**Hand-over note: visit to a builder of low-voltage distribution cabinets**

They need a hand-operated three-pole load break switch disconnector. It isolates outgoing lines so that people can work downstream. It has no fuses and no trip. They and two sister firms would take 30,000 a year.

**Electrical**
- 250 A, 660 V, 50 Hz, duty AC-22 to IEC 60947-3, in cabinet air up to 40 °C
- 8 kV impulse; 9 kA for 1 s
- At most 25 W of heat at 250 A

**Use**
- Quarter turn of a handle, with at most 120 N at the middle of the grip
- Contact speed must not depend on the hand. Their electricians switch slowly and sometimes let go halfway.
- The user must see where the contacts themselves are.
- A padlock with a 5 to 8 mm shackle locks it off. If a contact has welded, locking must be impossible, even with three times the normal effort on the handle.
- 8,000 operations

**Fit**
- Steel back plate with four M5 holes on 160 x 90 mm
- Supply at one end, load at the other. Pole pitch is 50 mm, with M10 connections for 120 mm² cable lugs or bars up to 6 mm thick, tightened to 25 N m.
- Free room is 230 mm wide, 330 mm along the cables and 150 mm deep. This includes the handle in both positions and whatever covers the terminals.
- At most 2.8 kg, because one fitter holds it while starting the screws
- Finger-safe from the front (IP20) once wired
- They may add an auxiliary switch later and want a place for it.

**Money**
- Works cost of at most 32 euros. They accept tooling spread over several years. They replace a worn switch whole and don't want spare parts.

**Design reasoning**

## What the ratings and a hesitant hand ask for

AC-22 means breaking three times rated current, 750 A. An 8 kV impulse asks for about 8 mm of air. At 9 kA the first peak is about 1.7 × 9 = 15.3 kA, and it tries to throw contacts apart. Silvered terminals may run 70 K above 40 °C air, so the body must stay firm at 110 °C beside an arc. Mechanically, the worst case is a handle forced with 30 N m, three times its working torque.

## Layout: where 230 mm and 150 mm decide

| Choice | Taken | Rejected | Why it loses |
|---|---|---|---|
| Contacts | blades sliding over both faces of fixed tongues | bridge pressed end-on against two contacts | repulsion 10⁻⁷ × 15,300² × about 4 = 94 N per contact, 560 N for six, all held by springs |
| Mechanism | on top of the cover | beside the poles | 180 + 75 = 255 mm wide |
| Drive | springs over a dead centre | handle straight to contacts | speed follows the hand |
| Energy store | two springs, 16.5 mm across | one spring at equal stress | 16.5 × √2 = 23.3 mm, in a 23 mm frame gap |
| Mechanism housing | PBT | zinc casting with equal walls | adds about 0.27 kg to 2.5 kg, nearly all the reserve |

One slider runs along the row of poles and carries all the moving contacts, so one crank serves three poles.

## Copper: one blank from lug to contact

The cost aim settles the terminal: palm and fixed contact are one 3.5 mm copper blank, with no brazed joint. Its 21 mm tongue less its bevels has 70.6 mm², so 3.5 A/mm². The weakest full-current section slants past the tapped hole: about 58 mm², 4.3 A/mm². Four blades bridge each pole. At their notches they total 4 × 5 × 4 = 80 mm², or 3.1 A/mm².

Leaf springs of 0.55 x 10.7 mm press each blade with an estimated 34.5 N. At 0.6 x 11 mm it would be 46 N, too much for a sure closing. In a fault, the currents in opposite blades pull them onto the tongues: 2 × 10⁻⁷ × 7,650² × 33/7.5 = 51 N per pair.

The slider moves 2 × 27 × sin 23° = 21.1 mm. About 12 mm of that clears the overlap, which leaves two gaps of 9 mm in series per pole. Three steel plates beside each gap split and cool the arc. Gas passes behind them into a hollow of the cover and leaves over the palm, away from the earthed back plate.

## Taking the hand out of the switching

The handle turns a cam through loose flats. The cam shortens two springs from about 145 N to 460 N each at dead centre. Without friction the torque peaks at 2 × 330 N × 13.3 mm = 8.8 N m; with friction I estimate 9.5 N m.

- The cam swings 58° to each side of dead centre. It picks up the crank only 12° past it, so a handle released before dead centre falls back with the contacts unmoved.
- The cam has 50° of free angle on the shaft, so the springs throw it ahead of the hand. If the handle is held fast just past dead centre, each gap still opens to about 7 mm.
- Blade drag is about 12 × 34.5 × 0.2 = 83 N. Riding up the bevels on closing needs an estimated 158 N, against 230 N available. Leaf springs of 46 N would need 210 N and leave only about 10% in hand, and stronger coil springs would use up the grip-force reserve.
- A polyurethane buffer at each end stops the slider and spares the crank pin.

## A handle that cannot hide a weld

The slider carries the position marks under a window, so the user sees the contacts' own carrier.

If a contact welds, the crank stays put and the cam's horn stops against it. With 4° of lost motion, the handle stops at 4 + 58 + 12 = 74°. The 6 mm lock pin has 1.5 mm of side room at its 8 mm groove, chamfer included. At 25 mm radius that is 3.4°, so it enters only from about 86.5°. A 10 mm groove would let it in from 84°, just 4° past the estimate for a forced weld. With all play to one side at off, the pin stands 0.4 mm off centre from flats and square, 0.25 mm from pivots and bush and 0.35 mm from the housing's seat. That is 1 mm in all, so it still enters. The shaft's flats lead by 8° to create the margin on a weld.

At off, pushing up the lock lever drives the pin into the groove and brings the shackle hole clear of the handle.

## Materials and processes at 30,000 a year

This volume pays for moulds and progressive dies, and the cost aim needs them.

| Pieces | Material | Process | What it asks of the shape |
|---|---|---|---|
| Base, cover, slider | BMC | compression moulding | draft, cored thick walls, nuts for the body screws |
| Housing; handle; shoe | PBT-GF30 V0; PA6-GF30; PA6 V0 | injection moulding | even walls, cored from below |
| Shrouds, window | PC V0 | injection moulding, polished | slides for the shroud's mouth and arch |
| Labels; buffers | polyester film; PU rubber | die cutting | round corners |
| Terminals, blades | copper ETP, silvered | blanking; terminal bevels ground | one thickness |
| Contact springs | stainless spring steel 301 | stamping | generous bends |
| Arc plates, lock lever | steel DC01 | stamping | webs at least one thickness |
| Frame plates, stop plate, spring seat; guide | S355; S235 | stamping | flat blanks |
| Crank; cam plates | S355; 16MnCr5 | stamping; cam plates case hardened | a bend radius for the crank's dog |
| Posts and pins | C10C | cold heading | tails to rivet, no undercuts |
| Lock bush | brass C260 | cold heading | plain band for the knurl |
| Spacer | sintered bronze | sintering | straight bore |
| Shaft | C45 | turning, milling | relief at the shoulder |
| Coil springs | spring steel | coiling | closed ends |

BMC neither melts at 110 °C nor softens near the arc. The housing sees no arc, so it can be a thinner thermoplastic moulding.

Screws, nuts, washers, circlip, grooved pivot pin and detent ball are bought.

## Order of assembly

1. Screw the terminals into the base and insert the buffers.
2. Load the slider with blades, leaf springs and shoe. Lay it in at off and push it to on, then stand the arc plates in their slots.
3. Stack the mechanism with its springs held short in a jig. Rivet the top plate, then release them.
4. Glue the window into the cover. Add mechanism, housing and labels.
5. Lower the cover so that the crank pin enters the shoe. Tighten four screws.
6. Fit the completed handle, test, then add terminal bolts and shrouds.

## Check against the brief

| Target | Verdict |
|---|---|
| 230 x 330 x 150 mm | met: 199.5 x 296 x 134 mm, handle in both positions |
| 2.8 kg | met: 2.5 kg |
| M5 on 160 x 90 | met: holes of 6 mm, drafted to 5.4 mm at the narrowest |
| M10, pitch 50, bars of 6 mm | met: the bolt ends 1.2 mm below the shroud's dome. Not shown for 120 mm² lugs: check that their tips fit the 15 mm from bolt axis to cover |
| 25 N m on the terminals | to be tested |
| Quarter turn | met: 90° between stops |
| 120 N at the grip | to be tested: 9.5 N m at 100 mm gives 95 N |
| Speed independent of the hand | met for the first 19 of 21 mm of stroke, in which the contacts part or close; the last 2 mm wait for a handle that is held fast; speed to be tested |
| Contacts visible | met: marks on the slider |
| Shackle 5 to 8 mm | met: 8.5 mm hole |
| No locking on a weld | met at normal effort, 74° against 86.5°; at 30 N m an estimated 80°, to be tested |
| 250 A, AC-22 | to be tested |
| 25 W | to be tested: estimate 21 W, which is the 18 W of leaf springs with 46 N, divided by √0.75 for the lower contact force |
| 9 kA for 1 s | to be tested: 127 A/mm² heats the tongue by about 100 K, and 155 A/mm² the weakest section by about 150 K |
| 8 kV | to be tested: 9 mm at each open gap, 11.5 mm from terminal screws to back plate |
| 8,000 operations | to be tested |
| IP20 from the front | to be tested with cables fitted |
| Auxiliary switch | met: seat and two screw holes on the cover, opening in the housing |
| 32 euros | not costed yet, to be done before release; one-piece terminals, tooled parts and a body not meant for repair serve it |

**Weak spots: the first three must pass their tests before release, the fourth needs a change, the last I accept**
- Closing has about 45% of force in hand at the bevels, by estimate. A slider that stalls there leaves its blades half closed under load, where they can overheat and start a fire, so closing must be tried with dry, worn contacts. The soft leaf springs cost contact force, so heat and 9 kA must be tested with them too.
- The slider reaches its buffer with an estimated 3.7 J, so buffer life needs proving over 8,000 operations in a warm body.
- The forced-weld margin is about 6.5°. If the estimate is that far out, a live line can be padlocked as off, so locking must be tried on a welded contact with 30 N m on the handle.
- The stop plate has a top side. Fitted upside down, it keeps the handle from reaching off. The plate or its jig must be shaped to allow only one way up; the model doesn't have that yet.
- The cable arches are open, so there is no protection against water.

design.py (build123d, millimetres) builds the pieces and their assembly, and ends with product, the parts list, where each made piece names the folder of its shop programs. Its other words: bodies: what moves as one, the first standing still; joins: how the copies of a body hold; joints: a tree, each at 0 in the pose drawn; after: joints that move first; holds_by: the pair that keeps a setting, or hand, or load; stops: copies that meet at the end of a range; loops: pins that close a linkage; couples: gears, screws, belts and cables; followers: pushed along until they touch; springs: their two ends; order: each copy with the way it comes from, and how far; show: about six seconds of the product at work; stands: false if it is held, hung or bolted down; mounted: what a wall, door or bench holds; pushed: stays until it is moved on; seat: steadied by a rider; yearly: how many are made in a year; spec: the ratings, loads, sizes and flows of such a product. Part 1 of 2:

FILE: design.py
"""Three-pole load break switch disconnector, 250 A, 380/660 V. It stands at "on"."""
from math import acos, asin, atan2, copysign, cos, degrees, dist, radians, sin, sqrt, tan

from build123d import *


DRAFT, FINE_DRAFT = 1, 0.5
PLAY, RUN, TIGHT = 0.25, 0.15, 0.08  # play of mouldings and of steel pivots; interference of press fits
CUT = Mode.SUBTRACT
SIDES = (-1, 1)

# Body
LENGTH, WIDTH, SEAM, HEIGHT, CORNER = 180, 110, 23, 42, 3
PITCH = 50
POLES = [3 + i * PITCH for i in (-1, 0, 1)]
MOUNT_D, MOUNT_HOLES = 6, [(i * 80, j * 45) for i in SIDES for j in SIDES]  # for M5 screws
BODY_SCREWS = [(x, j * y) for x, y in ((-80, 32), (POLES[1] + PITCH / 2, 48)) for j in SIDES]
SCREW_SEAT, MOUNT_SEAT = 37, 38.5
NUT_SEAT, LOCK_WASHER = 17, (7.6, 4.1, 0.9)  # a spring washer lies under each M4 screw
FOOT_Y, FOOT_H = 37, 3
AUX_SEAT, AUX_HOLES, AUX_DEPTH = (-77.5, 0), [(-69, j * 11) for j in SIDES], 7  # for an auxiliary switch
WINDOW_AT, WINDOW, WINDOW_PROUD, WINDOW_ARCH = (50, 0), (20, 16), 1.6, 45
WINDOW_RIM, WINDOW_RIM_T, REBATE = (24, 20), 1.5, 1.8
FLOOR, TRACK, DECK = 8, 6.5, 38  # chamber floor, slider track, underside of the cover
WINDOW_Z = DECK + REBATE - WINDOW_RIM_T
CONTACT_X = -5.5  # the contacts lie beside their poles, which leaves room for a buffer at the end of the stroke
CONTACTS = [x + CONTACT_X for x in POLES]
CHAMBER_X, CHAMBER_Y, CHAMBER_NOSE = (-15.5, 29.5), 37, 7  # about each contact; the phase wall thickens toward the slider
RIB_T, RIB_END, RIB_H, SPIGOT_D, SPIGOT_H = 1.8, 40, 4.5, 9, 9  # the halves overlap at phase walls and screws
HOLLOW_Y, HOLLOW_W, HOLLOW_H = 46.25, 10.5, 15.5  # hollows that even the walls
TAPPED_X = -4  # a screw holds each terminal from below, sunk in its hollow
TERMINAL_SCREWS = [(x + TAPPED_X, j * HOLLOW_Y) for j in SIDES for x in POLES]
CORED = [((30, HOLLOW_W), [(x, j * HOLLOW_Y) for x in POLES for j in SIDES]),
         ((12, HOLLOW_W), [(POLES[0] + PITCH / 2, j * HOLLOW_Y) for j in SIDES]),
         ((5, HOLLOW_W), [(-69, j * HOLLOW_Y) for j in SIDES]),
         ((10, 46), [(-81, 0)])]
CHEEK_OUT, CHEEK_HALF, CHEEK_NECK, CHEEK_LOW = 12, 20.4, 18.5, 6  # beside each terminal; they carry the shroud

# Current path
BAR_W, BAR_T, BAR_END, BOLT_Y, BOLT_HOLE = 25, 3.5, 85, 70, 11  # one-hole palm with an M10 stud, for a cable lug or bar up to 6 thick
BAR_Z = SEAM - BAR_T / 2
BOLT_L, NUT_H, WASHER_T, SPRING_WASHER_T = 25, 8.4, 2, 2.2  # the bolt hangs loose with room for a lug
TONGUE_W, TONGUE_Y, SHOULDER_Y = 21, 16.5, 43  # the fixed contact
BEVEL_W, BEVEL_ANGLE, BEVEL_L = 3, 18, 13  # lead-in for the blades
BLADE_W, BLADE_T, BLADE_L, NOTCH_W, NOTCH_L = 6, 4, 52, 1, 6  # two lie side by side on each face of the tongues
LEAF_W, LEAF_T, LEAF_ARM, LEAF_R, LEAF_ANGLE = 10.7, 0.55, 13.2, 6, 13.72  # soft enough for the blades to ride up the bevels
HOOK_L, HOOK_R, HOOK_ANGLE = 0.8, 2.4, 40
SLIDER_W, SLIDER_ENDS, POCKET_H, BLADE_GAP = 28, (CONTACTS[0] - 10, CONTACTS[2] + 10), 9.5, 2.9
BUFFER, BUFFER_T, BUFFER_HOLE, OVERRUN = (31, 25.5), 5, (16, 12), 2  # it stops the flying slider before OVERRUN is used up
ARC_T, ARC_W, ARC_H, ARC_NOTCH, ARC_Y, COMB_Z = 1, 16, 24, (9, 15.5), 27.5, 17.5
ARC_X = [10.5 + i * 3.5 for i in range(3)]
ARC_PLACES = [(x + dx, j * ARC_Y) for j in SIDES for x in CONTACTS for dx in ARC_X]
PORT_W, VENT_W, VENT_H, VENT_X = 9, 15, 1.5, -4.5  # arc gas passes the plates, cools in the cover's hollow and leaves over the palm

# Snap mechanism; its angles count from -y, anticlockwise
AXIS = (-25, 22)
TURN, SHAFT_PLAY, CAM_PLAY = 90, 50, 70  # handle travel; free angle of shaft in cam, and of cam on crank
CAM_SWING = 58  # to each side of dead centre; the cam takes the crank along only 12 degrees past that
ADVANCE = 8  # the shaft's flats lead toward off, so that a welded contact stops the handle well short of the lock groove
FLATS_ANGLE = ADVANCE - TURN / 2
CRANK_SWING = CAM_SWING - CAM_PLAY / 2
CRANK_R, CAM_R, ANCHOR_R, POST_R = 27, 18, 61, 24
STROKE = 2 * CRANK_R * sin(radians(CRANK_SWING))
PLATE_T, PLATE_GAP, BOTTOM_PLATE = 2, 23, (68, 99.5)
POST_D, POST_TAIL, ANCHOR_D, ANCHOR_TAIL, ANCHOR_TAIL_L, EAR_R = 8, 5, 8, 5, 3.2, 7
ANCHOR_L = PLATE_GAP - 0.2
POST_ANGLE = CAM_SWING + degrees(acos((CAM_R ** 2 + POST_R ** 2 - (EAR_R + POST_D / 2) ** 2) / (2 * CAM_R * POST_R)))  # where the cam's ear meets them
PEG_D, PEGS = 6, [(0, 21), (0, -45)]  # they locate the frame on the cover
FRAME_SCREWS = [(i * 27, j * 44.5) for i in SIDES for j in SIDES]  # about the middle of the housing
WELL_D, WELL_FLOOR, PILOT_L = 7.6, 3, 9  # the screws go in from above, under the labels, and end in blind holes
CRANK_T, CRANK_BEND, DOG_R, DOG_W, DOG_ROOT, DOG_SHOULDER = 3.5, 2.8, 15.5, 10, 26, 9.9
CRANK_PIN_D, CRANK_PIN_L, CRANK_PIN_TAIL, CRANK_PIN_LEAD = 8, 12, 6, 0.8
SHOE, SHOE_H, SHOE_SLOT = 12, 5.8, (16, 6)  # length and depth of the slider's cross slot
CAM_T, CAM_GAP, CAM_PIN_D, CAM_PIN_TAIL, CAM_HUB, HORN_W, HORN_R = 2.5, 3.4, 6, 4, 13, 6, 19.5
STOP_T, STOP_R = 4, 28
GUIDE_T, GUIDE_W, GUIDE_NECK, GUIDE_L = 3, 10, 9, 55
COIL_D, COIL_WIRE, COIL_FREE, SEAT, SEAT_T = 16.5, 2.7, 42.6, (35, 16), 3
COIL_X = (ANCHOR_D + RUN + GUIDE_W) / 2
SHAFT_D, SHAFT_FLATS, JOURNAL_D, SQUARE, SQUARE_L, SHAFT_LEAD = 14, 9, 8, 10, 20, 1.5
CLIP_GROOVE, GROOVE_W, TAP_L, DRILL_L = 6, 0.75, 11, 14
SPACER_D, SPACER_H = 20, 6.5
FRAME_Z = HEIGHT + PLATE_T
CRANK_Z, SPRING_Z = FRAME_Z + 0.1, 58.5
CAM_Z = [SPRING_Z - CAM_GAP / 2 - CAM_T, SPRING_Z + CAM_GAP / 2]
STOP_Z = CAM_Z[1] + CAM_T + 0.1
CLIP_Z = HEIGHT - 2.3
SHAFT_END = CLIP_Z - 1.5

# Housing and labels
HOUSING, HOUSING_H, HOUSING_LOW, STEP_Y, WALL = (75, 109.5), 35.5, 33, -22, 2.5
LOCK_GROOVE, LOCK_DEPTH, AUX_OPENING = 8, 4, (8, 16)  # a wider groove could take the lock pin on a forced weld
RIM_GAP = 0.2  # the housing bears on the frame, not on its rim
DETENT_R, DETENT_MOUTH, DETENT_DEPTH, DETENT_CONE = 13, 7, 2.1, 50  # seats for the handle's ball at on and off
LABEL_T, LABEL_W, RATING_Y = 0.2, 69, -43

# Handle, about the shaft's axis; z counts from its underside
HANDLE_GAP = 1
HANDLE_Z = HEIGHT + HOUSING_H + HANDLE_GAP
HUB_R, HUB_H, HANDLE_H, SLOPE = 22, 32.5, 51.5, 11
ARM_W, ARM_H, REACH, HEEL = 19, 23.5, 134.5, 33
FAN_ANGLE, HANDLE_WALL, SOCKET_FLOOR = 36, 3.2, 4
GROOVES = [77 + i * 9.4 for i in range(6)]
ARM_RIBS, SOCKET_BOSS = (73.5, 93, 112), 17
SLOT_W, SLOT_ENDS, SLOT_FLOOR = 4, (13.5, 77), 24
LEVER_T = 3
PIVOT_X, PIVOT_R, PIVOT_Z, PIVOT_D, LIFT = -7.7, 36, 33.5, 3, 28.4
SHACKLE_D, SHACKLE_AT = 8.5, (29.5, -4)  # for a shackle of 5 to 8 mm
LOCK_R, LOCK_D, LOCK_L, LOCK_HEAD = 25, 6, 28, (9, 2.5)
BUSH_D, BUSH_H, LOCK_BORE, KNURL_L = 10.5, 12, 6.2, 3
LOCK_COIL_D, LOCK_WIRE, LOCK_COIL_FREE = 8.2, 0.7, 20
BALL_D, DETENT_BORE, DETENT_TOP, DETENT_COIL_D, DETENT_WIRE, DETENT_COIL_FREE = 8, 8.5, 30.5, 7.6, 1, 39.5
BALL_LIFT = DETENT_MOUTH / 2 / tan(radians(DETENT_CONE)) - BALL_D / 2 * (1 / sin(radians(DETENT_CONE)) - 1)
BALL_Z = BALL_D / 2 - BALL_LIFT - HANDLE_GAP

# Shroud; y counts outward from the body
HOOD_W, HOOD_L, HOOD_H, HOOD_LOW, HOOD_WALL = 49.4, 93, 54, 38, 1.8
DOME_W, DOME_Y, DOME_H = 25, 3, 47.5  # room for the bolt's end once it is tightened on a lug
RAMP, NECK_L, NECK_IN, GRIP_W, PROBE_D, PROBE_Y = (20, 36), 11, 2.2, 39, 5, 12
ARCH_W, ARCH_Z, BREAK_R, LINK_Y, LINK_H = 20, 32, 14, 86.5, 10
SIGN_Y, DIMPLE_Y = 71.5, 47.5


def polar(r, angle):
    return r * sin(radians(angle)), -r * cos(radians(angle))


ANCHOR, CAM_PIN = polar(ANCHOR_R, 0), polar(CAM_R, -CAM_SWING)
POSTS = [polar(POST_R, i * POST_ANGLE) for i in SIDES] + [(i * 28, -48) for i in SIDES]  # the first two stop the cam and the handle
BUFFERS = [(SLIDER_ENDS[0] - PLAY - BUFFER_T / 2, 0), (SLIDER_ENDS[1] + STROKE + PLAY + BUFFER_T / 2, 0)]


def handle_top(r):
    return HANDLE_H - r * tan(radians(SLOPE))


def pad(size, z0, z1, at=((0, 0),), r=1.5, taper=DRAFT, mode=Mode.ADD):
    """Round or oblong pads or pockets: full size at z0, drafted toward z1."""
    with BuildSketch(Plane.XY.offset(z0)) as plan:
        with Locations(*at):
            RectangleRounded(*size, r) if isinstance(size, tuple) else Circle(size / 2)
    extrude(plan.sketch, z1 - z0, taper=taper, mode=mode)


def hole(d, z0, z1, at=((0, 0),)):
    pad(d, z0, z1, at, taper=0, mode=CUT)


def outline(*corners, mode=Mode.ADD):
    """A polygon in the open sketch; a corner's third number is its radius."""
    with BuildSketch() as shape:
        Polygon(*[c[:2] for c in corners], align=None)
        for x, y, r in (c for c in corners if len(c) == 3):
            fillet(shape.vertices().sort_by_distance((x, y, 0))[0], r)
    face = shape.face()
    add(face if face.normal_at().Z > 0 else -face, mode=mode)


def both(*half):
    """Corners of the +x side, followed by their mirror images."""
    return [*half, *[(-x, *rest) for x, *rest in half[::-1]]]


def crank_slot(mode):
    """The crank pin swings clear in it: the buffers stop the flying slider, which spares the pin."""
    swing = degrees(asin((STROKE / 2 + OVERRUN) / CRANK_R))
    SlotArc(Edge.make_circle(CRANK_R, start_angle=270 - swing, end_angle=270 + swing), CRANK_PIN_D + 1, mode=mode)


# ---------------------------------------------------------------- body

def chambers(z0, chamber_z, track_z, buffer_z):
    """Contact chambers, the slider's track and the buffers' slots, alike in base and cover"""
    left, right = CHAMBER_X
    half = [(right, CHAMBER_Y), (left, CHAMBER_Y), (left, 25), (left + CHAMBER_NOSE, 16)]
    with BuildSketch(Plane.XY.offset(z0)) as plan:
        with Locations(*[(x, 0) for x in CONTACTS]):
            outline(*[(x, j * y, 1.5) for j in SIDES for x, y in half[::j]])
    extrude(plan.sketch, chamber_z - z0, taper=DRAFT, mode=CUT)
    start, end = SLIDER_ENDS[0] - OVERRUN, SLIDER_ENDS[1] + STROKE + OVERRUN
    pad((end - start, SLIDER_W + 2 * PLAY), z0, track_z, [((start + end) / 2, 0)], r=1, mode=CUT)
    pad((BUFFER_T + 2 * RUN, BUFFER[0] + 2 * RUN), z0, buffer_z, BUFFERS, r=0.3, taper=FINE_DRAFT, mode=CUT)


def arc_block(z0, z1, front):
    """A block across each set of arc plates, from y = front back to the chamber's wall"""
    back = CHAMBER_Y + 2.5
    pad((14, back - front), z0, z1, [(x + ARC_X[1], j * (front + back) / 2) for x in CONTACTS for j in SIDES])


def phase_ribs(z0, play, mode):
    """Ribs on the base's phase walls or, with play, their grooves in the cover, which run out into the track"""
    start = SLIDER_W / 2 + PLAY + 0.1 - 5 * play
    places = [(x + (sum(CHAMBER_X) + PITCH) / 2, j * (start + RIB_END + play) / 2) for x in CONTACTS[:2] for j in SIDES]
    pad((RIB_T + 2 * play, RIB_END + play - start), z0, z0 + RIB_H + play, places, r=0.5, mode=mode)


def vents(mode):
    """Slits over the palms, away from the back plate"""
    pad((VENT_W, 8), 0, VENT_H, [(x + VENT_X, j * (WIDTH / 2 - 1.5)) for x in POLES for j in SIDES], r=0.5, mode=mode)


TONGUE_X = CONTACT_X + BLADE_W  # its leading edge
BAR_OUTLINE = [(TONGUE_X, TONGUE_Y, 1.5), (TONGUE_X, CHAMBER_Y, 6), (BAR_W / 2, SHOULDER_Y + 2, 4), (BAR_W / 2, BAR_END, 2), (-BAR_W / 2, BAR_END, 2),
               (-BAR_W / 2, SHOULDER_Y + 9, 2), (TONGUE_X - TONGUE_W, SHOULDER_Y, 2), (TONGUE_X - TONGUE_W, BLADE_L / 2, 2), (TONGUE_X - 13.5, TONGUE_Y, 1.5)]
TERMINALS = [Location((x, 0, BAR_Z), (turn, 0, 0)) for turn in (180, 0) for x in POLES]
PILOTS = [(AXIS[0] + x, y) for x, y in FRAME_SCREWS]


def make_base():
    with BuildPart() as base:
        pad((LENGTH, WIDTH), SEAM, 0, r=CORNER)
        with BuildSketch(Plane.YZ):
            outline(*both((FOOT_Y, 0), (FOOT_Y - FOOT_H, FOOT_H)))
        extrude(amount=LENGTH, both=True, mode=CUT)
        inner = BAR_W / 2 + RUN
        for half, out in ((CHEEK_NECK, (-1, 5)), (CHEEK_HALF, (2.5, CHEEK_OUT))):
            with BuildPart():
                places = [(x + i * (half + inner) / 2, j * (WIDTH + sum(out)) / 2) for x in POLES for i in SIDES for j in SIDES]
                pad((half - inner, out[1] - out[0]), SEAM, CHEEK_LOW, places, r=0.5, taper=FINE_DRAFT)
                if half == CHEEK_HALF:  # a ramp leads the barbs of a tipped shroud past the wide cheek
                    with BuildSketch(Plane.YZ):
                        outline(*both((WIDTH / 2 + 4.2, CHEEK_LOW), (WIDTH / 2 + 2.2, CHEEK_LOW + 4)))
                    extrude(amount=LENGTH, both=True, mode=CUT)
        chambers(SEAM, FLOOR, TRACK, TRACK)
        foot = BAR_Z - ARC_H / 2  # each arc plate stands in a slot that reaches up its back
        arc_block(FLOOR - 1, foot + 3, ARC_Y - 10)
        arc_block(FLOOR - 1, COMB_Z, ARC_Y + 2)
        pad((ARC_T + 0.35, ARC_W + 0.4), COMB_Z, foot, ARC_PLACES, r=0.2, taper=FINE_DRAFT, mode=CUT)
        with BuildSketch(mode=Mode.PRIVATE) as seat:
            outline(*BAR_OUTLINE)
            offset(amount=RUN)
        for place in TERMINALS:
            extrude(place * seat.sketch, BAR_T / 2, both=True, mode=CUT)
        phase_ribs(SEAM, 0, Mode.ADD)
        pad(SPIGOT_D, SEAM, SEAM + SPIGOT_H, BODY_SCREWS + MOUNT_HOLES, taper=FINE_DRAFT)
        for size, places in CORED:
            pad(size, 0, HOLLOW_H, places, mode=CUT)
        with BuildSketch():  # pockets for ISO 4032 M4 nuts
            with Locations(*BODY_SCREWS):
                RegularPolygon(3.7, 6, major_radius=False)
        extrude(amount=NUT_SEAT, taper=FINE_DRAFT, mode=CUT)
        pad(4.7, SEAM + SPIGOT_H, NUT_SEAT, BODY_SCREWS, taper=FINE_DRAFT, mode=CUT)
        hole(4.5, HOLLOW_H, SEAM, TERMINAL_SCREWS)
        pad(MOUNT_D, 0, SEAM + SPIGOT_H, MOUNT_HOLES, taper=FINE_DRAFT, mode=CUT)
    return base.part


def make_cover():
    top, deck, plates = HEIGHT - SEAM, DECK - SEAM, BAR_Z + ARC_H / 2 + 0.2 - SEAM
    with BuildPart() as cover:
        pad((LENGTH, WIDTH), 0, top, r=CORNER)
        fillet(cover.edges().group_by(Axis.Z)[-1], 0.8)
        chambers(0, deck, deck, TRACK + BUFFER[1] + 0.2 - SEAM)
        arc_block(deck + 1, plates, ARC_Y - 10)
        for size, places in CORED:
            pad(size, 0, deck, places, mode=CUT)
        pad((PORT_W, 8), 0, plates, [(x + ARC_X[1], j * (CHAMBER_Y + 2)) for x in CONTACTS for j in SIDES], r=0.5, mode=CUT)
        vents(CUT)
        phase_ribs(0, 0.2, CUT)
        pad(SPIGOT_D + 2 * RUN, 0, SPIGOT_H + 0.3, BODY_SCREWS + MOUNT_HOLES, taper=FINE_DRAFT, mode=CUT)
        pad(12, top, MOUNT_SEAT - SEAM, MOUNT_HOLES, mode=CUT)
        pad(11, top, SCREW_SEAT - SEAM, BODY_SCREWS, mode=CUT)
        for notch, places in (((8, 16.5), MOUNT_HOLES), ((5, 8), BODY_SCREWS[2:])):  # the counterbores open to the edge
            pad(notch, top, top - 1.5, [(x, copysign(WIDTH / 2, y)) for x, y in places], r=0.5, mode=CUT)
        pad((30, 30), top, top - 0.3, [AUX_SEAT], r=0.5, mode=CUT)
        hole(3.5, top, top - AUX_DEPTH, AUX_HOLES)
        hole(4.5, 0, top, BODY_SCREWS)
        pad(MOUNT_D, 0, top, MOUNT_HOLES, taper=FINE_DRAFT, mode=CUT)
        pad(WINDOW, deck, top, [WINDOW_AT], r=0.5, taper=0, mode=CUT)
        pad(WINDOW_RIM, deck, deck + REBATE, [WINDOW_AT], mode=CUT)
        # Under the housing: room for shaft end, rivet heads and crank pin; pegs and blind screw bosses
        pad((22, 18), deck + 1, deck - 4, [(AXIS[0], AXIS[1] + 1.5)])
        pad(17, top, CLIP_Z - SEAM - 0.3, [AXIS], mode=CUT)
        pad(JOURNAL_D + 2, top, SHAFT_END - SEAM - 0.6, [AXIS], mode=CUT)
        pad(8.5, top, top - 1.8, [(AXIS[0] + x, AXIS[1] + y) for x, y in [*POSTS, ANCHOR]], mode=CUT)
        pad(PEG_D, top, top + PLATE_T - 0.2, [(AXIS[0] + x, AXIS[1] + y) for x, y in PEGS])
        pad(9, deck + 1, top - PILOT_L - 3, PILOTS)
        hole(3, top, top - PILOT_L, PILOTS)
        with BuildSketch(Location((*AXIS, deck))):
            crank_slot(Mode.ADD)
        extrude(amount=top - deck, mode=CUT)
    return cover.part


def make_window():
    top = HEIGHT + WINDOW_PROUD - WINDOW_Z
    with BuildPart() as window:
        pad(tuple(s - 0.4 for s in WINDOW_RIM), 0, WINDOW_RIM_T)
        pad(tuple(s - 0.3 for s in WINDOW), WINDOW_RIM_T, top, r=0.6, taper=FINE_DRAFT)
        with Locations((0, 0, top - WINDOW_ARCH)):  # its face is arched
            Cylinder(WINDOW_ARCH, 2 * WINDOW[1], rotation=(90, 0, 0), mode=Mode.INTERSECT)
        pad(tuple(s - 3.5 for s in WINDOW), 0, top - 2.2, r=0.8, mode=CUT)
    return window.part


def housing_box(inset):
    """The housing's stepped outside or, inset by a wall, its room."""
    with BuildPart() as box:
        pad(tuple(s - 2 * inset for s in HOUSING), RIM_GAP, HOUSING_H - inset, r=1.5)
        with BuildSketch(Plane.YZ):
            outline((-WIDTH, HOUSING_LOW - inset), (STEP_Y - 3 + inset / 2, HOUSING_LOW - inset), (STEP_Y + inset / 2, HOUSING_H - inset), (-WIDTH, HOUSING_H))
        extrude(amount=WIDTH, both=True, mode=CUT)
        fillet([e for e in box.edges() if e.bounding_box().min.Z > 1], 0.8)
        pad((30, LOCK_GROOVE + 2 * inset), HOUSING_H, HOUSING_H - LOCK_DEPTH - inset, [(LOCK_R + 10 - inset, AXIS[1])], taper=5, mode=CUT)
        seats = [(DETENT_R, AXIS[1]), (0, AXIS[1] + DETENT_R)]
        pad(DETENT_MOUTH + 3 * inset, HOUSING_H, HOUSING_H - DETENT_DEPTH - inset, seats, taper=DETENT_CONE, mode=CUT)
    return box.part


def aux_opening(mode):
    pad((10, AUX_OPENING[0]), 0, AUX_OPENING[1], [(-HOUSING[0] / 2, 0)], mode=mode)


def make_housing():
    with BuildPart() as housing:
        add(housing_box(0))
        add(housing_box(WALL), mode=CUT)
        for j, top in zip(SIDES, (HOUSING_LOW, HOUSING_H)):  # screw wells
            places = [(x, y) for x, y in FRAME_SCREWS if y * j > 0]
            pad(WELL_D + 4, top - 1, PLATE_T, places, taper=FINE_DRAFT)
            pad(WELL_D, top, PLATE_T + WELL_FLOOR, places, taper=FINE_DRAFT, mode=CUT)
        hole(4, PLATE_T, PLATE_T + WELL_FLOOR, FRAME_SCREWS)
        hole(SHAFT_D + 0.6, HOUSING_H, HOUSING_H - WALL, [(0, AXIS[1])])
        pad((18, 8), HOUSING_H, HOUSING_H - 0.8, [(0, STEP_Y + 0.5)], r=0.5, mode=CUT)
        aux_opening(CUT)
    return housing.part


def make_position_label():
    half = LABEL_W / 2
    with BuildPart() as label:
        with BuildSketch():
            outline((-half, -16, 5), (-13, -16, 0.5), (-13, 39, 3), (10, 39, 3), (14, 35, 3), (half, 35, 0.5), (half, 52.5, 5), (-half, 52.5, 5))
        extrude(amount=LABEL_T)
    return label.part


def make_rating_label():
    with BuildPart() as label:
        pad((LABEL_W, 20), 0, LABEL_T, r=1, taper=0)
    return label.part


# ---------------------------------------------------------------- current path

def make_terminal():
    """Palm and fixed contact in one; y counts from the middle of the switch. The lead-in is ground, not coined"""
    edge, rise = TONGUE_X, BEVEL_W * tan(radians(BEVEL_ANGLE))
    with BuildPart() as terminal:
        with BuildSketch():
            outline(*BAR_OUTLINE)
            with Locations((0, BOLT_Y)):
                Circle(BOLT_HOLE / 2, mode=CUT)
            with Locations((TAPPED_X, HOLLOW_Y)):
                Circle(2, mode=CUT)  # M4
        extrude(amount=BAR_T / 2, both=True)
        with BuildSketch(Plane.XZ.offset(-TONGUE_Y)):
            for i in SIDES:
                outline((edge, i * BAR_T / 2), (edge - BEVEL_W, i * BAR_T / 2), (edge, i * (BAR_T / 2 - rise)))
        extrude(amount=-BEVEL_L, mode=CUT)
    return terminal.part


def make_blade():
    x, y, notch = BLADE_W / 2, BLADE_L / 2, NOTCH_L / 2
    with BuildPart() as blade:
        with BuildSketch():
            outline((x, -y, 2), (x, -notch), (x - NOTCH_W, -notch, 0.5), (x - NOTCH_W, notch, 0.5), (x, notch), (x, y, 2), (-x, y, 2), (-x, -y, 2))
        extrude(amount=BLADE_T)
    return blade.part


def make_contact_spring():
    """Its belly presses two blades and its arms bear on the pocket's edges; its turned-up tips keep it from walking out."""
    with BuildPart() as spring:
        with BuildSketch(Plane.YZ):
            with BuildLine():
                belly = JernArc((0, LEAF_T / 2), (1, 0), LEAF_R + LEAF_T / 2, LEAF_ANGLE)
                arm = Line(belly @ 1, belly @ 1 + (belly % 1) * LEAF_ARM)
                hook = JernArc(arm @ 1, arm % 1, HOOK_R + LEAF_T / 2, HOOK_ANGLE)
                Line(hook @ 1, hook @ 1 + (hook % 1) * HOOK_L)
            trace(line_width=LEAF_T)
            mirror(about=Plane.YZ)
        extrude(amount=LEAF_W / 2, both=True)
    return spring.part


def make_slider():
    """z counts from the plane of the terminals."""
    start, end = SLIDER_ENDS
    top, low = DECK - PLAY - BAR_Z, TRACK - BAR_Z
    pin_x = AXIS[0] - STROKE / 2
    with BuildPart() as slider:
        for z in (top, low):
            pad((end - start, SLIDER_W), SEAM - BAR_Z, z, [((start + end) / 2, 0)])
        for j in SIDES:  # two pockets a pole; the web between keeps the open blades apart
            with BuildSketch(Plane.XZ.offset(j * SLIDER_W / 2)):
                web = BLADE_GAP / 2 - 0.1
                with Locations(*[(x, i * (POCKET_H + web) / 2) for x in CONTACTS for i in SIDES]):
                    Rectangle(2 * BLADE_W + 0.6, POCKET_H - web)
            extrude(amount=-j * SLIDER_W / 2, taper=FINE_DRAFT, mode=CUT)
        with Locations(*[(x + i * (BLADE_W + 0.2), 0) for x in CONTACTS for i in SIDES]):
            Box(2 * NOTCH_W, NOTCH_L - 0.4, 9)  # keys for the blades' notches
        pad((29, SLIDER_W - 8), low, top - 9, [(x + PITCH / 2, 0) for x in CONTACTS[:2]], mode=CUT)
        pad((SHOE + 2 * RUN, SHOE_SLOT[0]), top, top - SHOE_SLOT[1], [(pin_x, AXIS[1] - CRANK_R + 1.6)], r=1, taper=FINE_DRAFT, mode=CUT)
        with BuildSketch(Plane.XY.offset(top)):  # position flags: a bar for on, a ring for off
            with Locations(WINDOW_AT):
                Rectangle(1.8, 11)
            with Locations((WINDOW_AT[0] - STROKE, 0)):
                Circle(5.5)
                Circle(3.7, mode=CUT)
        extrude(amount=-0.5, mode=CUT)
    return slider.part


def make_shoe():
    """It turns on the crank pin and spreads its push over the wall of the slider's cross slot."""
    with BuildPart() as shoe:
        pad((SHOE, SHOE), SHOE_H, 0, r=2, taper=FINE_DRAFT)
        hole(CRANK_PIN_D + 0.2, 0, SHOE_H)
    return shoe.part


def make_buffer():
    """Its hole gives the rubber room to bulge."""
    with BuildPart() as buffer:
        with BuildSketch():
            RectangleRounded(*BUFFER, 2)
            RectangleRounded(*BUFFER_HOLE, 2, mode=CUT)
        extrude(amount=BUFFER_T / 2, both=True)
    return buffer.part


def make_arc_plate():
    x, y, (deep, high) = ARC_W / 2, ARC_H / 2, ARC_NOTCH
    with BuildPart() as plate:
        with BuildSketch():
            outline(*both((y, x, 1), (y, -x, 1), (high / 2, -x, 1), (high / 2, deep - x, 2.5)))
        extrude(amount=ARC_T / 2, both=True)
    return plate.part


# ---------------------------------------------------------------- mechanism

def frame_holes(journal):
    Circle((journal + RUN) / 2, mode=CUT)
    with Locations(*POSTS):
        Circle((POST_TAIL + 0.1) / 2, mode=CUT)
    with Locations(ANCHOR):
        Circle((ANCHOR_TAIL + RUN) / 2, mode=CUT)


def make_bottom_plate():
    with BuildPart() as plate:
        with BuildSketch():
            with Locations((0, -AXIS[1])):
                RectangleRounded(*BOTTOM_PLATE, 3)
                with Locations(*FRAME_SCREWS):
                    Circle(2, mode=CUT)
            with Locations(*PEGS):
                Circle((PEG_D + RUN) / 2, mode=CUT)
            frame_holes(JOURNAL_D)
            crank_slot(CUT)
        extrude(amount=PLATE_T)
    return plate.part


def make_top_plate():
    with BuildPart() as plate:
        with BuildSketch():
            outline(*both((8, -ANCHOR_R - 7, 5), (33.5, -53, 5), (31, 13, 5)))
            frame_holes(SHAFT_D)
        extrude(amount=PLATE_T)
    return plate.part


def shoulder_rivet(d, length, tail, grips):
    """A pin from z = 0 to length; its tails (below, above) are riveted over plates of these thicknesses."""
    with BuildPart() as rivet:
        pad(d, 0, length, taper=0)
        for z, way, grip in zip((0, length), SIDES, grips):
            if grip:
                pad(tail, z, z + way * grip, taper=0)
                pad(1.5 * tail, z + way * grip, z + way * (grip + 0.3 * tail), taper=0)
    return rivet.part


def make_frame_post():
    return shoulder_rivet(POST_D, PLATE_GAP, POST_TAIL, (PLATE_T, PLATE_T))


def make_anchor_pin():
    """It turns in the frame plates and so rolls with the spring seat that bears on it."""
    with BuildPart() as pin:
        pad(ANCHOR_D, 0, ANCHOR_L, taper=0)
        pad(ANCHOR_TAIL, -ANCHOR_TAIL_L, ANCHOR_L + ANCHOR_TAIL_L, taper=0)
    return pin.part


def make_cam_pin():
    return shoulder_rivet(CAM_PIN_D, CAM_GAP, CAM_PIN_TAIL, (CAM_T, CAM_T))


def make_crank_pin():
    with BuildPart() as pin:
        add(shoulder_rivet(CRANK_PIN_D, CRANK_PIN_L, CRANK_PIN_TAIL, (0, CRANK_T)))
        chamfer(pin.edges().sort_by(Axis.Z)[0], CRANK_PIN_LEAD)
    return pin.part


def make_cam_plate():
    """Its ear carries the springs and strikes the posts; two horns take the crank's dog along after their free angle."""
    with BuildPart() as cam:
        with BuildSketch():
            for i in SIDES:
                with Locations(Rot(0, 0, -i * CAM_PLAY / 2) * Pos(i * (DOG_W + HORN_W) / 2, HORN_R / 2)):
                    Rectangle(HORN_W, HORN_R)
            Circle(HORN_R, mode=Mode.INTERSECT)
            Circle(CAM_HUB)
            SlotCenterPoint((0, -CAM_R / 2), (0, -CAM_R), 2 * EAR_R)
            fillet([v for v in vertices() if CAM_HUB - 0.1 < dist((v.X, v.Y), (0, 0)) < HORN_R + 0.1 and v.Y > -15], 1)
            with BuildSketch(mode=CUT):  # the shaft's flats turn in this hole through their free angle
                for i in SIDES:
                    Rectangle(SHAFT_FLATS + 0.2, 2 * SHAFT_D, rotation=i * (SHAFT_PLAY / 2 - 1))
                Circle((SHAFT_D + RUN) / 2, mode=Mode.INTERSECT)
            with Locations((0, -CAM_R)):
                Circle((CAM_PIN_TAIL + 0.1) / 2, mode=CUT)
        extrude(amount=CAM_T)
    return cam.part


def make_stop_plate():
    """It sits on the shaft's flats; its wing ends the handle's quarter turn on the posts."""
    edge = POST_ANGLE + degrees(asin(POST_D / 2 / POST_R)) + TURN / 2
    with BuildPart() as stop:
        with BuildSketch():
            outline((0, 0), *both((*polar(STOP_R, edge), 1.5)))
            Circle(CAM_HUB)
            fillet([v for v in vertices() if abs(dist((v.X, v.Y), (0, 0)) - CAM_HUB) < 0.1 and v.Y > 1], 4)
            with BuildSketch(mode=CUT):
                Circle((SHAFT_D + RUN) / 2)
                Rectangle(SHAFT_FLATS + 0.1, 2 * SHAFT_D, rotation=ADVANCE, mode=Mode.INTERSECT)
        extrude(amount=STOP_T)
    return stop.part


DOG_H = CAM_Z[1] + CAM_T - 0.4 - CRANK_Z


def crank_plan(*dog):
    with BuildSketch() as plan:
        outline(*both((8.5, -CRANK_R - 8, 7), (DOG_ROOT / 2, 0, 10), *dog))
        Circle((JOURNAL_D + RUN) / 2, mode=CUT)
        with Locations((0, -CRANK_R)):
            Circle((CRANK_PIN_TAIL + 0.1) / 2, mode=CUT)
    return plan.sketch


def make_crank():
    root = DOG_R - CRANK_BEND
    with BuildPart() as crank:
        extrude(crank_plan((DOG_ROOT / 2, root)), CRANK_T)
        with BuildSketch(Plane.YZ):  # the dog, bent up
            outline((root - 0.5, 0), (DOG_R + CRANK_T, 0, CRANK_BEND + CRANK_T), (DOG_R + CRANK_T, DOG_H), (DOG_R, DOG_H), (DOG_R, CRANK_T, CRANK_BEND), (root - 0.5, CRANK_T))
        extrude(amount=DOG_ROOT / 2, both=True)
        with BuildSketch(Plane.XZ):  # it narrows to stand between the cam's horns
            with Locations(*[(i * (DOG_W + DOG_ROOT) / 2, DOG_SHOULDER + DOG_H / 2) for i in SIDES]):
                RectangleRounded(DOG_ROOT, DOG_H, 0.6)
        extrude(amount=-2 * DOG_R, mode=CUT)
    return crank.part


def make_spring_guide():
    """Its eye turns on the cam pin; its two prongs carry a spring each and slide past the anchor pin."""
    inner, outer, half = COIL_X - GUIDE_W / 2, COIL_X + GUIDE_W / 2, SEAT[0] / 2
    with BuildPart() as guide:
        with BuildSketch():
            outline(*both((inner, -GUIDE_NECK, 0.5), (inner, -GUIDE_L, 0.8), (outer, -GUIDE_L, 3), (outer, -GUIDE_NECK, 0.5),
                          (half, -GUIDE_NECK, 0.6), (half, -5.5, 1), (2, 6.7, 5)))
            Circle((CAM_PIN_D + RUN) / 2, mode=CUT)
        extrude(amount=GUIDE_T / 2, both=True)
    return guide.part


def make_spring_seat():
    with BuildPart() as seat:
        with BuildSketch():
            RectangleRounded(*SEAT, 4)
            with Locations(*[(i * COIL_X, 0) for i in SIDES]):
                RectangleRounded(GUIDE_W + 0.3, GUIDE_T + 0.4, 0.4, mode=CUT)
        extrude(amount=SEAT_T)
    return seat.part


SHAFT_LEVELS = [z - SHAFT_END for z in (CLIP_Z, CRANK_Z + CRANK_T + 0.4, STOP_Z + STOP_T + 0.1, HANDLE_Z, HANDLE_Z + SQUARE_L)]


def make_shaft():
    """z counts from its lower end."""
    groove, shoulder, flats_top, neck, top = SHAFT_LEVELS
    with BuildPart() as shaft:
        with BuildSketch(Plane.XZ):
            r0, r1, r2 = CLIP_GROOVE / 2, JOURNAL_D / 2, SHAFT_D / 2
            outline((0, 0), (r1 - 0.3, 0), (r1, 0.3), (r1, groove), (r0, groove), (r0, groove + GROOVE_W), (r1, groove + GROOVE_W),
                    (r1, shoulder - GROOVE_W), (r1 - 0.2, shoulder - GROOVE_W), (r1 - 0.2, shoulder), (r2 - SHAFT_LEAD, shoulder),
                    (r2, shoulder + SHAFT_LEAD), (r2, top - 1), (r2 - 1, top), (0, top))
        revolve(axis=Axis.Z)
        with BuildSketch(Plane.XY.offset(neck)):
            Circle(SHAFT_D)
            Rectangle(SQUARE, SQUARE, mode=CUT)
        extrude(amount=SQUARE_L, mode=CUT)
        with BuildSketch(Plane.XY.offset(flats_top)):
            Circle(SHAFT_D)
            Rectangle(SHAFT_FLATS, 3 * SHAFT_D, rotation=FLATS_ANGLE, mode=CUT)
        extrude(amount=-flats_top, mode=CUT)
        hole(4, top, top - TAP_L)  # M4
        hole(3.3, top, top - DRILL_L)
    return shaft.part


def tube(outer, inner, length):
    with BuildPart() as ring:
        Cylinder(outer / 2, length, align=(Align.CENTER, Align.CENTER, Align.MIN))
        Hole(inner / 2)
    return ring.part


COIL_L = dist(CAM_PIN, ANCHOR) - GUIDE_NECK - SEAT_T - ANCHOR_D / 2
LOCK_COIL_L = LOCK_L - LOCK_HEAD[1] - BUSH_H
DETENT_COIL_L = DETENT_TOP - BALL_Z - sqrt(BALL_D ** 2 - (DETENT_COIL_D - 2 * DETENT_WIRE) ** 2) / 2


def make_spacer():
    return tube(SPACER_D, SHAFT_D + 0.3, SPACER_H)


def make_energy_spring():
    return tube(COIL_D, COIL_D - 2 * COIL_WIRE, COIL_L)


# ---------------------------------------------------------------- handle

HANDLE_TOP = Plane(Location((0, 0, HANDLE_H), (SLOPE, 0, 0)))


def handle_underside():
    """All that lies under the arm, in front of the heel."""
    with BuildPart() as under:
        with BuildSketch(Plane.YZ):
            far = REACH + 30
            outline((-HEEL + 0.5, 0), (-HEEL, handle_top(HEEL) - ARM_H), (-far, handle_top(far) - ARM_H), (-far, -40), (-HEEL + 0.5, -40))
        extrude(amount=60, both=True)
    return under.part


def handle_body(inset, skin=0):
    """Hub, fan and arm or, inset by a wall, their room."""
    fan = radians(FAN_ANGLE)
    apex = -1.5 + inset / cos(fan)
    with BuildPart() as body:
        pad(2 * (HUB_R - inset), 0, HANDLE_H + 6, taper=1.5)
        with BuildSketch(Plane.XY.offset(HUB_H - inset)):
            outline((0, apex), (30, apex + 30 * tan(fan)), (30, -30), (-30, -30), (-30, apex + 30 * tan(fan)))
        extrude(amount=40, taper=-DRAFT, mode=CUT)
        with Locations((0, 0, HUB_H - inset)):
            Cone(HUB_R - inset - 1.5, 5, 3, align=(Align.CENTER, Align.CENTER, Align.MIN))
        side = inset + skin
        pad((ARM_W - 2 * side, REACH + 12 - side), 0, HANDLE_H + 6, [(0, (12 - REACH + side) / 2)], r=max(2.5 - side, 1.2), taper=0.7)
        split(bisect_by=HANDLE_TOP.offset(-side), keep=Keep.BOTTOM)
    return body.part


def handle_slot(mode):
    pad((SLOT_W, SLOT_ENDS[1] - SLOT_ENDS[0]), HANDLE_H, SLOT_FLOOR, [(0, -sum(SLOT_ENDS) / 2)], r=0.5, taper=FINE_DRAFT, mode=mode)


def pivot_hole(length, mode):
    """The lock lever's grooved pin is driven in from the right"""
    with BuildSketch(Plane.YZ.offset(PIVOT_X)) as plan:
        with Locations((-PIVOT_R, PIVOT_Z)):
            Circle(PIVOT_D / 2)
    extrude(plan.sketch, length, mode=mode)


def bush_body(d, at, mode):
    """The lock bush or its seat: a straight band for the knurl, then the mould's draft"""
    pad(d, 0, KNURL_L, [at], taper=0, mode=mode)
    pad(d, KNURL_L, BUSH_H, [at], taper=FINE_DRAFT, mode=mode)


def handle_room():
    """The handle is cored from below, round its socket, detent, lock bore, pivot and ribs"""
    with BuildPart() as room:
        add(handle_body(HANDLE_WALL))
        pad((SOCKET_BOSS, SOCKET_BOSS), HANDLE_H + 6, 0, r=6, taper=FINE_DRAFT, mode=CUT)
        pad((DETENT_BORE + 15, DETENT_BORE + 5), HANDLE_H, 0, [(DETENT_R + 5, 0)], r=6.5, taper=FINE_DRAFT, mode=CUT)
        pad((ARM_W - 2, 16.2), HANDLE_H, 0, [(0, -LOCK_R - 0.2)], r=2, taper=FINE_DRAFT, mode=CUT)
        pad((8, 7.5), HANDLE_H, PIVOT_Z - 4, [(i * 8.2, -PIVOT_R) for i in SIDES], r=0.5, taper=FINE_DRAFT, mode=CUT)
        pad((ARM_W, 2.8), HANDLE_H, 0, [(0, -r) for r in ARM_RIBS], r=0.5, taper=FINE_DRAFT, mode=CUT)
        pad((2.8, 2 * HUB_R), HANDLE_H + 6, 0, [Rot(0, 0, a) for a in (0, 90)], r=0.5, taper=FINE_DRAFT, mode=CUT)
    return room.part


def make_handle():
    with BuildPart() as handle:
        add(handle_body(0))
        fillet(handle.faces().filter_by(HANDLE_TOP)[0].edges(), 0.8)
        with BuildPart(mode=CUT):  # grip grooves
            pad((2 * ARM_W, 1.3), HANDLE_H, 0, [(0, -r) for r in GROOVES], r=0.5, taper=FINE_DRAFT)
            add(handle_body(0, 0.4), mode=CUT)
        add(handle_room(), mode=CUT)
        add(handle_underside(), mode=CUT)
        handle_slot(CUT)
        pad((SQUARE + 0.4, SQUARE + 0.4), 0, SQUARE_L, r=0.3, taper=FINE_DRAFT, mode=CUT)  # for the 10 mm square shaft
        hole(4.5, 0, HANDLE_H)
        pad(8.6, HANDLE_H + 2, SQUARE_L + SOCKET_FLOOR, taper=FINE_DRAFT, mode=CUT)
        bush_body(BUSH_D, (0, -LOCK_R), CUT)
        pad(BUSH_D - 0.5, BUSH_H, handle_top(LOCK_R) - HANDLE_WALL, [(0, -LOCK_R)], taper=FINE_DRAFT, mode=CUT)
        pad(DETENT_BORE, 0, DETENT_TOP, [(DETENT_R, 0)], taper=FINE_DRAFT, mode=CUT)
        pivot_hole(ARM_W, CUT)
        with BuildSketch(HANDLE_TOP):
            outline((-3.3, 3), (3.3, 3), (0, 16.5))  # pointer
            Circle(4.8)
        extrude(amount=-0.5, mode=CUT)
    return handle.part


def make_lock_lever():
    """x runs along the handle and y up, from the pivot."""
    tip, nose = SLOT_ENDS[1] - 1.5, LOCK_R - 3.5
    corners = [(nose, LOCK_L, 3.5), (44, LOCK_L, 3), (53, 11, 3), (64, 11, 3), (70.5, SLOT_FLOOR, 1.5), (tip, SLOT_FLOOR, 1.5),
               (tip, handle_top(tip) + 0.3, 5), (27, handle_top(27) + 0.3, 3), (26, 37, 2), (nose, 35.5, 1.5)]
    with BuildPart() as lever:
        with BuildSketch():
            outline(*[(r - PIVOT_R, z - PIVOT_Z, radius) for r, z, radius in corners])
            Circle((PIVOT_D + RUN) / 2, mode=CUT)
            with Locations(SHACKLE_AT):
                Circle(SHACKLE_D / 2, mode=CUT)
        extrude(amount=LEVER_T / 2, both=True)
    return lever.part


def make_lock_pin():
    with BuildPart() as pin:
        pad(LOCK_D, 0, LOCK_L, taper=0)
        pad(LOCK_HEAD[0], LOCK_L, LOCK_L - LOCK_HEAD[1], taper=0)
        chamfer(pin.edges().sort_by(Axis.Z)[0], 0.5)
    return pin.part


def make_lock_bush():
    """Its knurl is not drawn"""
    with BuildPart() as bush:
        bush_body(BUSH_D + TIGHT, (0, 0), Mode.ADD)
        hole(LOCK_BORE, 0, BUSH_H)
    return bush.part


def make_lock_spring():
    return tube(LOCK_COIL_D, LOCK_COIL_D - 2 * LOCK_WIRE, LOCK_COIL_L)


def make_detent_spring():
    return tube(DETENT_COIL_D, DETENT_COIL_D - 2 * DETENT_WIRE, DETENT_COIL_L)


# ---------------------------------------------------------------- shroud

def hood(inset):
    """The shroud's stepped outside or, inset by a wall, its room."""
    shift = inset * 0.4
    with BuildPart() as body:
        pad((HOOD_W - 2 * inset, HOOD_L - PLAY - 2 * inset), 0, HOOD_H - inset, [(0, (HOOD_L + PLAY) / 2)], r=2.6 - inset, taper=FINE_DRAFT)
        with BuildSketch(Plane.YZ):
            outline((-1, HOOD_LOW - 0.3 - inset), (RAMP[0] + shift, HOOD_LOW - inset), (RAMP[1] + shift, HOOD_H - inset), (-1, HOOD_H))
        extrude(amount=HOOD_W, both=True, mode=CUT)
        fillet([e for e in body.edges() if e.bounding_box().min.Z > 1], 1.5 - inset / 2)
        with BuildPart() as dome:  # it narrows and falls toward the mouth, where its slide draws
            with BuildSketch(Plane.XY.offset(HOOD_LOW - 3)):
                outline(*both((DOME_W / 2 - inset, DOME_Y + inset, DOME_W / 2 - 0.5 - inset), (DOME_W / 2 + 0.5 - inset, RAMP[1])))
            extrude(amount=HOOD_H - HOOD_LOW, taper=DRAFT)
            split(bisect_by=Plane(Location((0, PROBE_Y, DOME_H - inset), (DRAFT, 0, 0))), keep=Keep.BOTTOM)
            fillet(dome.faces().sort_by(Axis.Z)[-1].edges(), 2.5 - inset)
        y0, y1 = 2.2 - 3 * inset, NECK_L + inset  # the neck grips the cheeks of the base
        pad((10, y1 - y0), HOOD_H, 0, [(i * (HOOD_W / 2 - NECK_IN - inset + 4.5), (y0 + y1) / 2) for i in SIDES], r=0.8, taper=FINE_DRAFT, mode=CUT)
    return body.part


def link_slot(mode):
    pad((6, 2.6), 0, LINK_H + 0.5, [(-HOOD_W / 2, LINK_Y)], r=0.3, mode=mode)


def make_shroud():
    half = HOOD_W / 2
    with BuildPart() as shroud:
        add(hood(0))
        add(hood(HOOD_WALL), mode=CUT)
        with BuildSketch(Plane.XZ):  # mouth: a barb catches under each cheek, a shoulder rests on it
            neck = CHEEK_NECK + 0.2
            outline(*both((neck, 0), (neck - 1, 3.5), (neck - 1, CHEEK_LOW - 1.1), (neck, CHEEK_LOW - 0.1), (neck, SEAM), (neck - 2.5, SEAM), (neck - 2.5, HOOD_LOW - HOOD_WALL - 0.4)))
        extrude(amount=-3, mode=CUT)
        with BuildSketch(Plane.XZ.offset(-HOOD_L)):  # cable arch and the slots of its break-out rim
            with Locations((0, ARCH_Z)):
                Circle(ARCH_W / 2)
                for start, end in ((0, 45), (52, 128), (135, 180)):
                    SlotArc(Edge.make_circle(BREAK_R, start_angle=start + 3, end_angle=end - 3), 1.8)
            Rectangle(ARCH_W, 2 * ARCH_Z)
            with Locations(*[(i * BREAK_R, 15.5) for i in SIDES]):
                Rectangle(1.8, 27)
        extrude(amount=HOOD_WALL + 1, mode=CUT)
        with BuildSketch(Plane.YZ):  # grip tab with its bead
            outline((RAMP[1] + 1.5, HOOD_H), (RAMP[0] + 2, HOOD_H), (RAMP[0] + 2, HOOD_H - HOOD_WALL), (RAMP[1] + 0.5, HOOD_H - HOOD_WALL - 0.25))
        extrude(amount=GRIP_W / 2, both=True)
        with BuildPart():
            with Locations((0, RAMP[0] + 2, HOOD_H + 0.15)):
                Box(GRIP_W - 0.2, 3.8, 3.8)
            fillet(edges(), 1.7)
        hole(PROBE_D, DOME_H + 1, DOME_H - 3, [(0, PROBE_Y)])  # for a test probe, with the wall thinned round it from below
        pad(PROBE_D + 3, DOME_H - 3, DOME_H - HOOD_WALL + 0.5, [(0, PROBE_Y)], mode=CUT)
        with BuildSketch(Plane.XY.offset(HOOD_H)):  # moulded warning sign
            with Locations((0, SIGN_Y)):
                RegularPolygon(14.5, 3, rotation=90)
                RegularPolygon(11.5, 3, rotation=90, mode=CUT)
                outline((0.5, 7.5), (2.5, -0.5), (-0.3, 0.5), (1, -5), (-2.5, 3), (0.3, 2), (-1, 7.5))
        extrude(amount=0.3)
        pad(3.8, HOOD_H, HOOD_H - 0.3, [(0, DIMPLE_Y)], mode=CUT)
        pad((4.5, 2), 0, LINK_H, [(half + 1.5, LINK_Y)], r=0.3)  # a T links each shroud to a slot in the next
        pad((1.6, 7), 0, LINK_H, [(half + 3.5, LINK_Y)], r=0.4)
        link_slot(CUT)
    return shroud.part


# ---------------------------------------------------------------- bought parts

def hexagon(across, height, bore=0):
    """A nut, or a bolt's head."""
    with BuildPart() as part:
        with BuildSketch():
            RegularPolygon(across / 2, 6, major_radius=False)
        extrude(amount=height)
        with BuildPart(mode=Mode.INTERSECT):
            pad(across * 1.16, 0, height, taper=0)
            chamfer(edges().filter_by(GeomType.CIRCLE), across * 0.07)
        if bore:
            Hole(bore / 2)
    return part.part

def make_bolt():
    with BuildPart() as bolt:
        add(hexagon(16, 6.4))
        pad(10, 0, -BOLT_L, taper=0)
        chamfer(bolt.edges().sort_by(Axis.Z)[0], 0.6)
    return bolt.part


def screw(d, length, head_d, head_h, socket=0, slot=False):
    """A pan head with a cross recess, which a slot may cross, or a cap head with a hexagon socket."""
    with BuildPart() as part:
        pad(head_d, 0, head_h, taper=0)
        fillet(part.edges().sort_by(Axis.Z)[-1], 0.35 if socket else head_h / 2)
        pad(d, 0, -length, taper=0)
        with BuildSketch(Plane.XY.offset(head_h)):
            if socket:
                RegularPolygon(socket / 2, 6, major_radius=False)
            else:
                Rectangle(1.1 * d, d / 4)
                Rectangle(d / 4, 2 * head_d if slot else 1.1 * d)
        extrude(amount=-0.6 * head_h, mode=CUT)
    return part.part


def make_spring_washer(outer, inner, thickness):
    """Drawn pressed flat"""
    with BuildPart() as washer:
        add(tube(outer, inner, thickness))
        with Locations((outer / 2, 0)):
            Box(outer, 0.8, 6, mode=CUT)
    return washer.part


def make_circlip():
    with BuildPart() as clip:
        add(tube(12, CLIP_GROOVE, 0.7))
        with Locations((6, 0)):
            Box(12, 5.3, 2, mode=CUT)
    return clip.part


def on_axis(z, angle=0):
    return Location((*AXIS, z), (0, 0, angle))


def at_axis(x, y, z):
    return [AXIS[0] + x, AXIS[1] + y, z]


HEADING = degrees(atan2(ANCHOR[0] - CAM_PIN[0], CAM_PIN[1] - ANCHOR[1]))
STRUT = Location(at_axis(*CAM_PIN, SPRING_Z), (0, 0, HEADING))
BOLTS = [(x, j * BOLT_Y) for j in SIDES for x in POLES]
NUT_Z = SEAM + WASHER_T + SPRING_WASHER_T
SCREW_SEATS = [*[Location((*p, SCREW_SEAT)) for p in BODY_SCREWS], Location((*AXIS, HANDLE_Z + SQUARE_L + SOCKET_FLOOR)),
               *[Location((*p, HOLLOW_H), (180, 0, 0)) for p in TERMINAL_SCREWS]]
SCREW_HEADS = [place * Pos(0, 0, LOCK_WASHER[2]) for place in SCREW_SEATS]
BRIDGES = [Location((x, 0, BAR_Z), (turn, 0, 0)) for x in CONTACTS for turn in (0, 180)]
CRANK_PIN = at_axis(*polar(CRANK_R, -CRANK_SWING), CRANK_Z - CRANK_PIN_L)
LOCK, PIVOT = at_axis(0, -LOCK_R, HANDLE_Z), at_axis(0, -PIVOT_R, HANDLE_Z + PIVOT_Z)
BALL, DETENT = at_axis(DETENT_R, 0, HANDLE_Z + BALL_Z), at_axis(DETENT_R, 0, HANDLE_Z + DETENT_TOP - DETENT_COIL_L)

if __name__ == "__main__":
    terminal, blade, leaf, arc_plate, shroud = make_terminal(), make_blade(), make_contact_spring(), make_arc_plate(), make_shroud()
    post, cam_plate, coil, buffer, bolt = make_frame_post(), make_cam_plate(), make_energy_spring(), make_buffer(), make_bolt()
    assembly = Compound(children=[
        Location((0, 0, 0)) * make_base(),  # Base-1
        Location((0, 0, SEAM)) * make_cover(),  # Cover-1
        Location((*WINDOW_AT, WINDOW_Z)) * make_window(),  # Window-1
        Location((AXIS[0], 0, HEIGHT)) * make_housing(),  # Housing-1
        Location((AXIS[0], 0, HEIGHT + HOUSING_H)) * make_position_label(),  # Position label-1
        Location((AXIS[0], RATING_Y, HEIGHT + HOUSING_LOW)) * make_rating_label(),  # Rating label-1
        *[place * screw(4, 25, 8, 3.1, slot=True) for place in SCREW_HEADS[:4]],  # Body screw
        *[place * make_spring_washer(*LOCK_WASHER) for place in SCREW_SEATS],  # Lock washer
        *[Location((*p, NUT_SEAT - 3.2)) * hexagon(7, 3.2, 4) for p in BODY_SCREWS],  # Body nut
        *[place * terminal for place in TERMINALS],  # Terminal
        *[place * screw(4, 10, 8, 3.1) for place in SCREW_HEADS[5:]],  # Terminal screw
        *[Location((*p, NUT_Z + NUT_H - BOLT_L), (180, 0, 0)) * bolt for p in BOLTS],  # Terminal bolt
        *[Location((*p, SEAM)) * tube(20, 10.5, WASHER_T) for p in BOLTS],  # Terminal washer
        *[Location((*p, SEAM + WASHER_T)) * make_spring_washer(18.1, 10.2, SPRING_WASHER_T) for p in BOLTS],  # Spring washer
        *[Location((*p, NUT_Z)) * hexagon(16, NUT_H, 10) for p in BOLTS],  # Terminal nut
        *[Location((x, j * WIDTH / 2, 0), (0, 0, 90 - 90 * j)) * shroud for j in SIDES for x in POLES],  # Shroud
        Location((0, 0, BAR_Z)) * make_slider(),  # Slider-1
        *[place * Rot(0, 0, a) * Pos(BLADE_W / 2 + 0.05, 0, BAR_T / 2) * blade for place in BRIDGES for a in (0, 180)],  # Blade
        *[place * Pos(0, 0, BAR_T / 2 + BLADE_T) * leaf for place in BRIDGES],  # Contact spring
        Location((*CRANK_PIN[:2], DECK - PLAY - SHOE_SLOT[1])) * make_shoe(),  # Shoe-1
        *[Location((*p, TRACK + BUFFER[1] / 2), (90, 90, 0)) * buffer for p in BUFFERS],  # Buffer
        *[Location((x, y, BAR_Z), (0 if y > 0 else 180, 90, 0)) * arc_plate for x, y in ARC_PLACES],  # Arc plate
        on_axis(HEIGHT) * make_bottom_plate(),  # Bottom plate-1
        on_axis(FRAME_Z + PLATE_GAP) * make_top_plate(),  # Top plate-1
        *[Location(at_axis(*p, FRAME_Z)) * post for p in POSTS],  # Frame post
        Location(at_axis(*ANCHOR, FRAME_Z + 0.1)) * make_anchor_pin(),  # Anchor pin-1
        *[Location((*p, FRAME_Z + WELL_FLOOR)) * screw(3.5, 13, 6.6, 2.9) for p in PILOTS],  # Mechanism screw
        on_axis(CRANK_Z, -CRANK_SWING) * make_crank(),  # Crank-1
        Location(CRANK_PIN) * make_crank_pin(),  # Crank pin-1
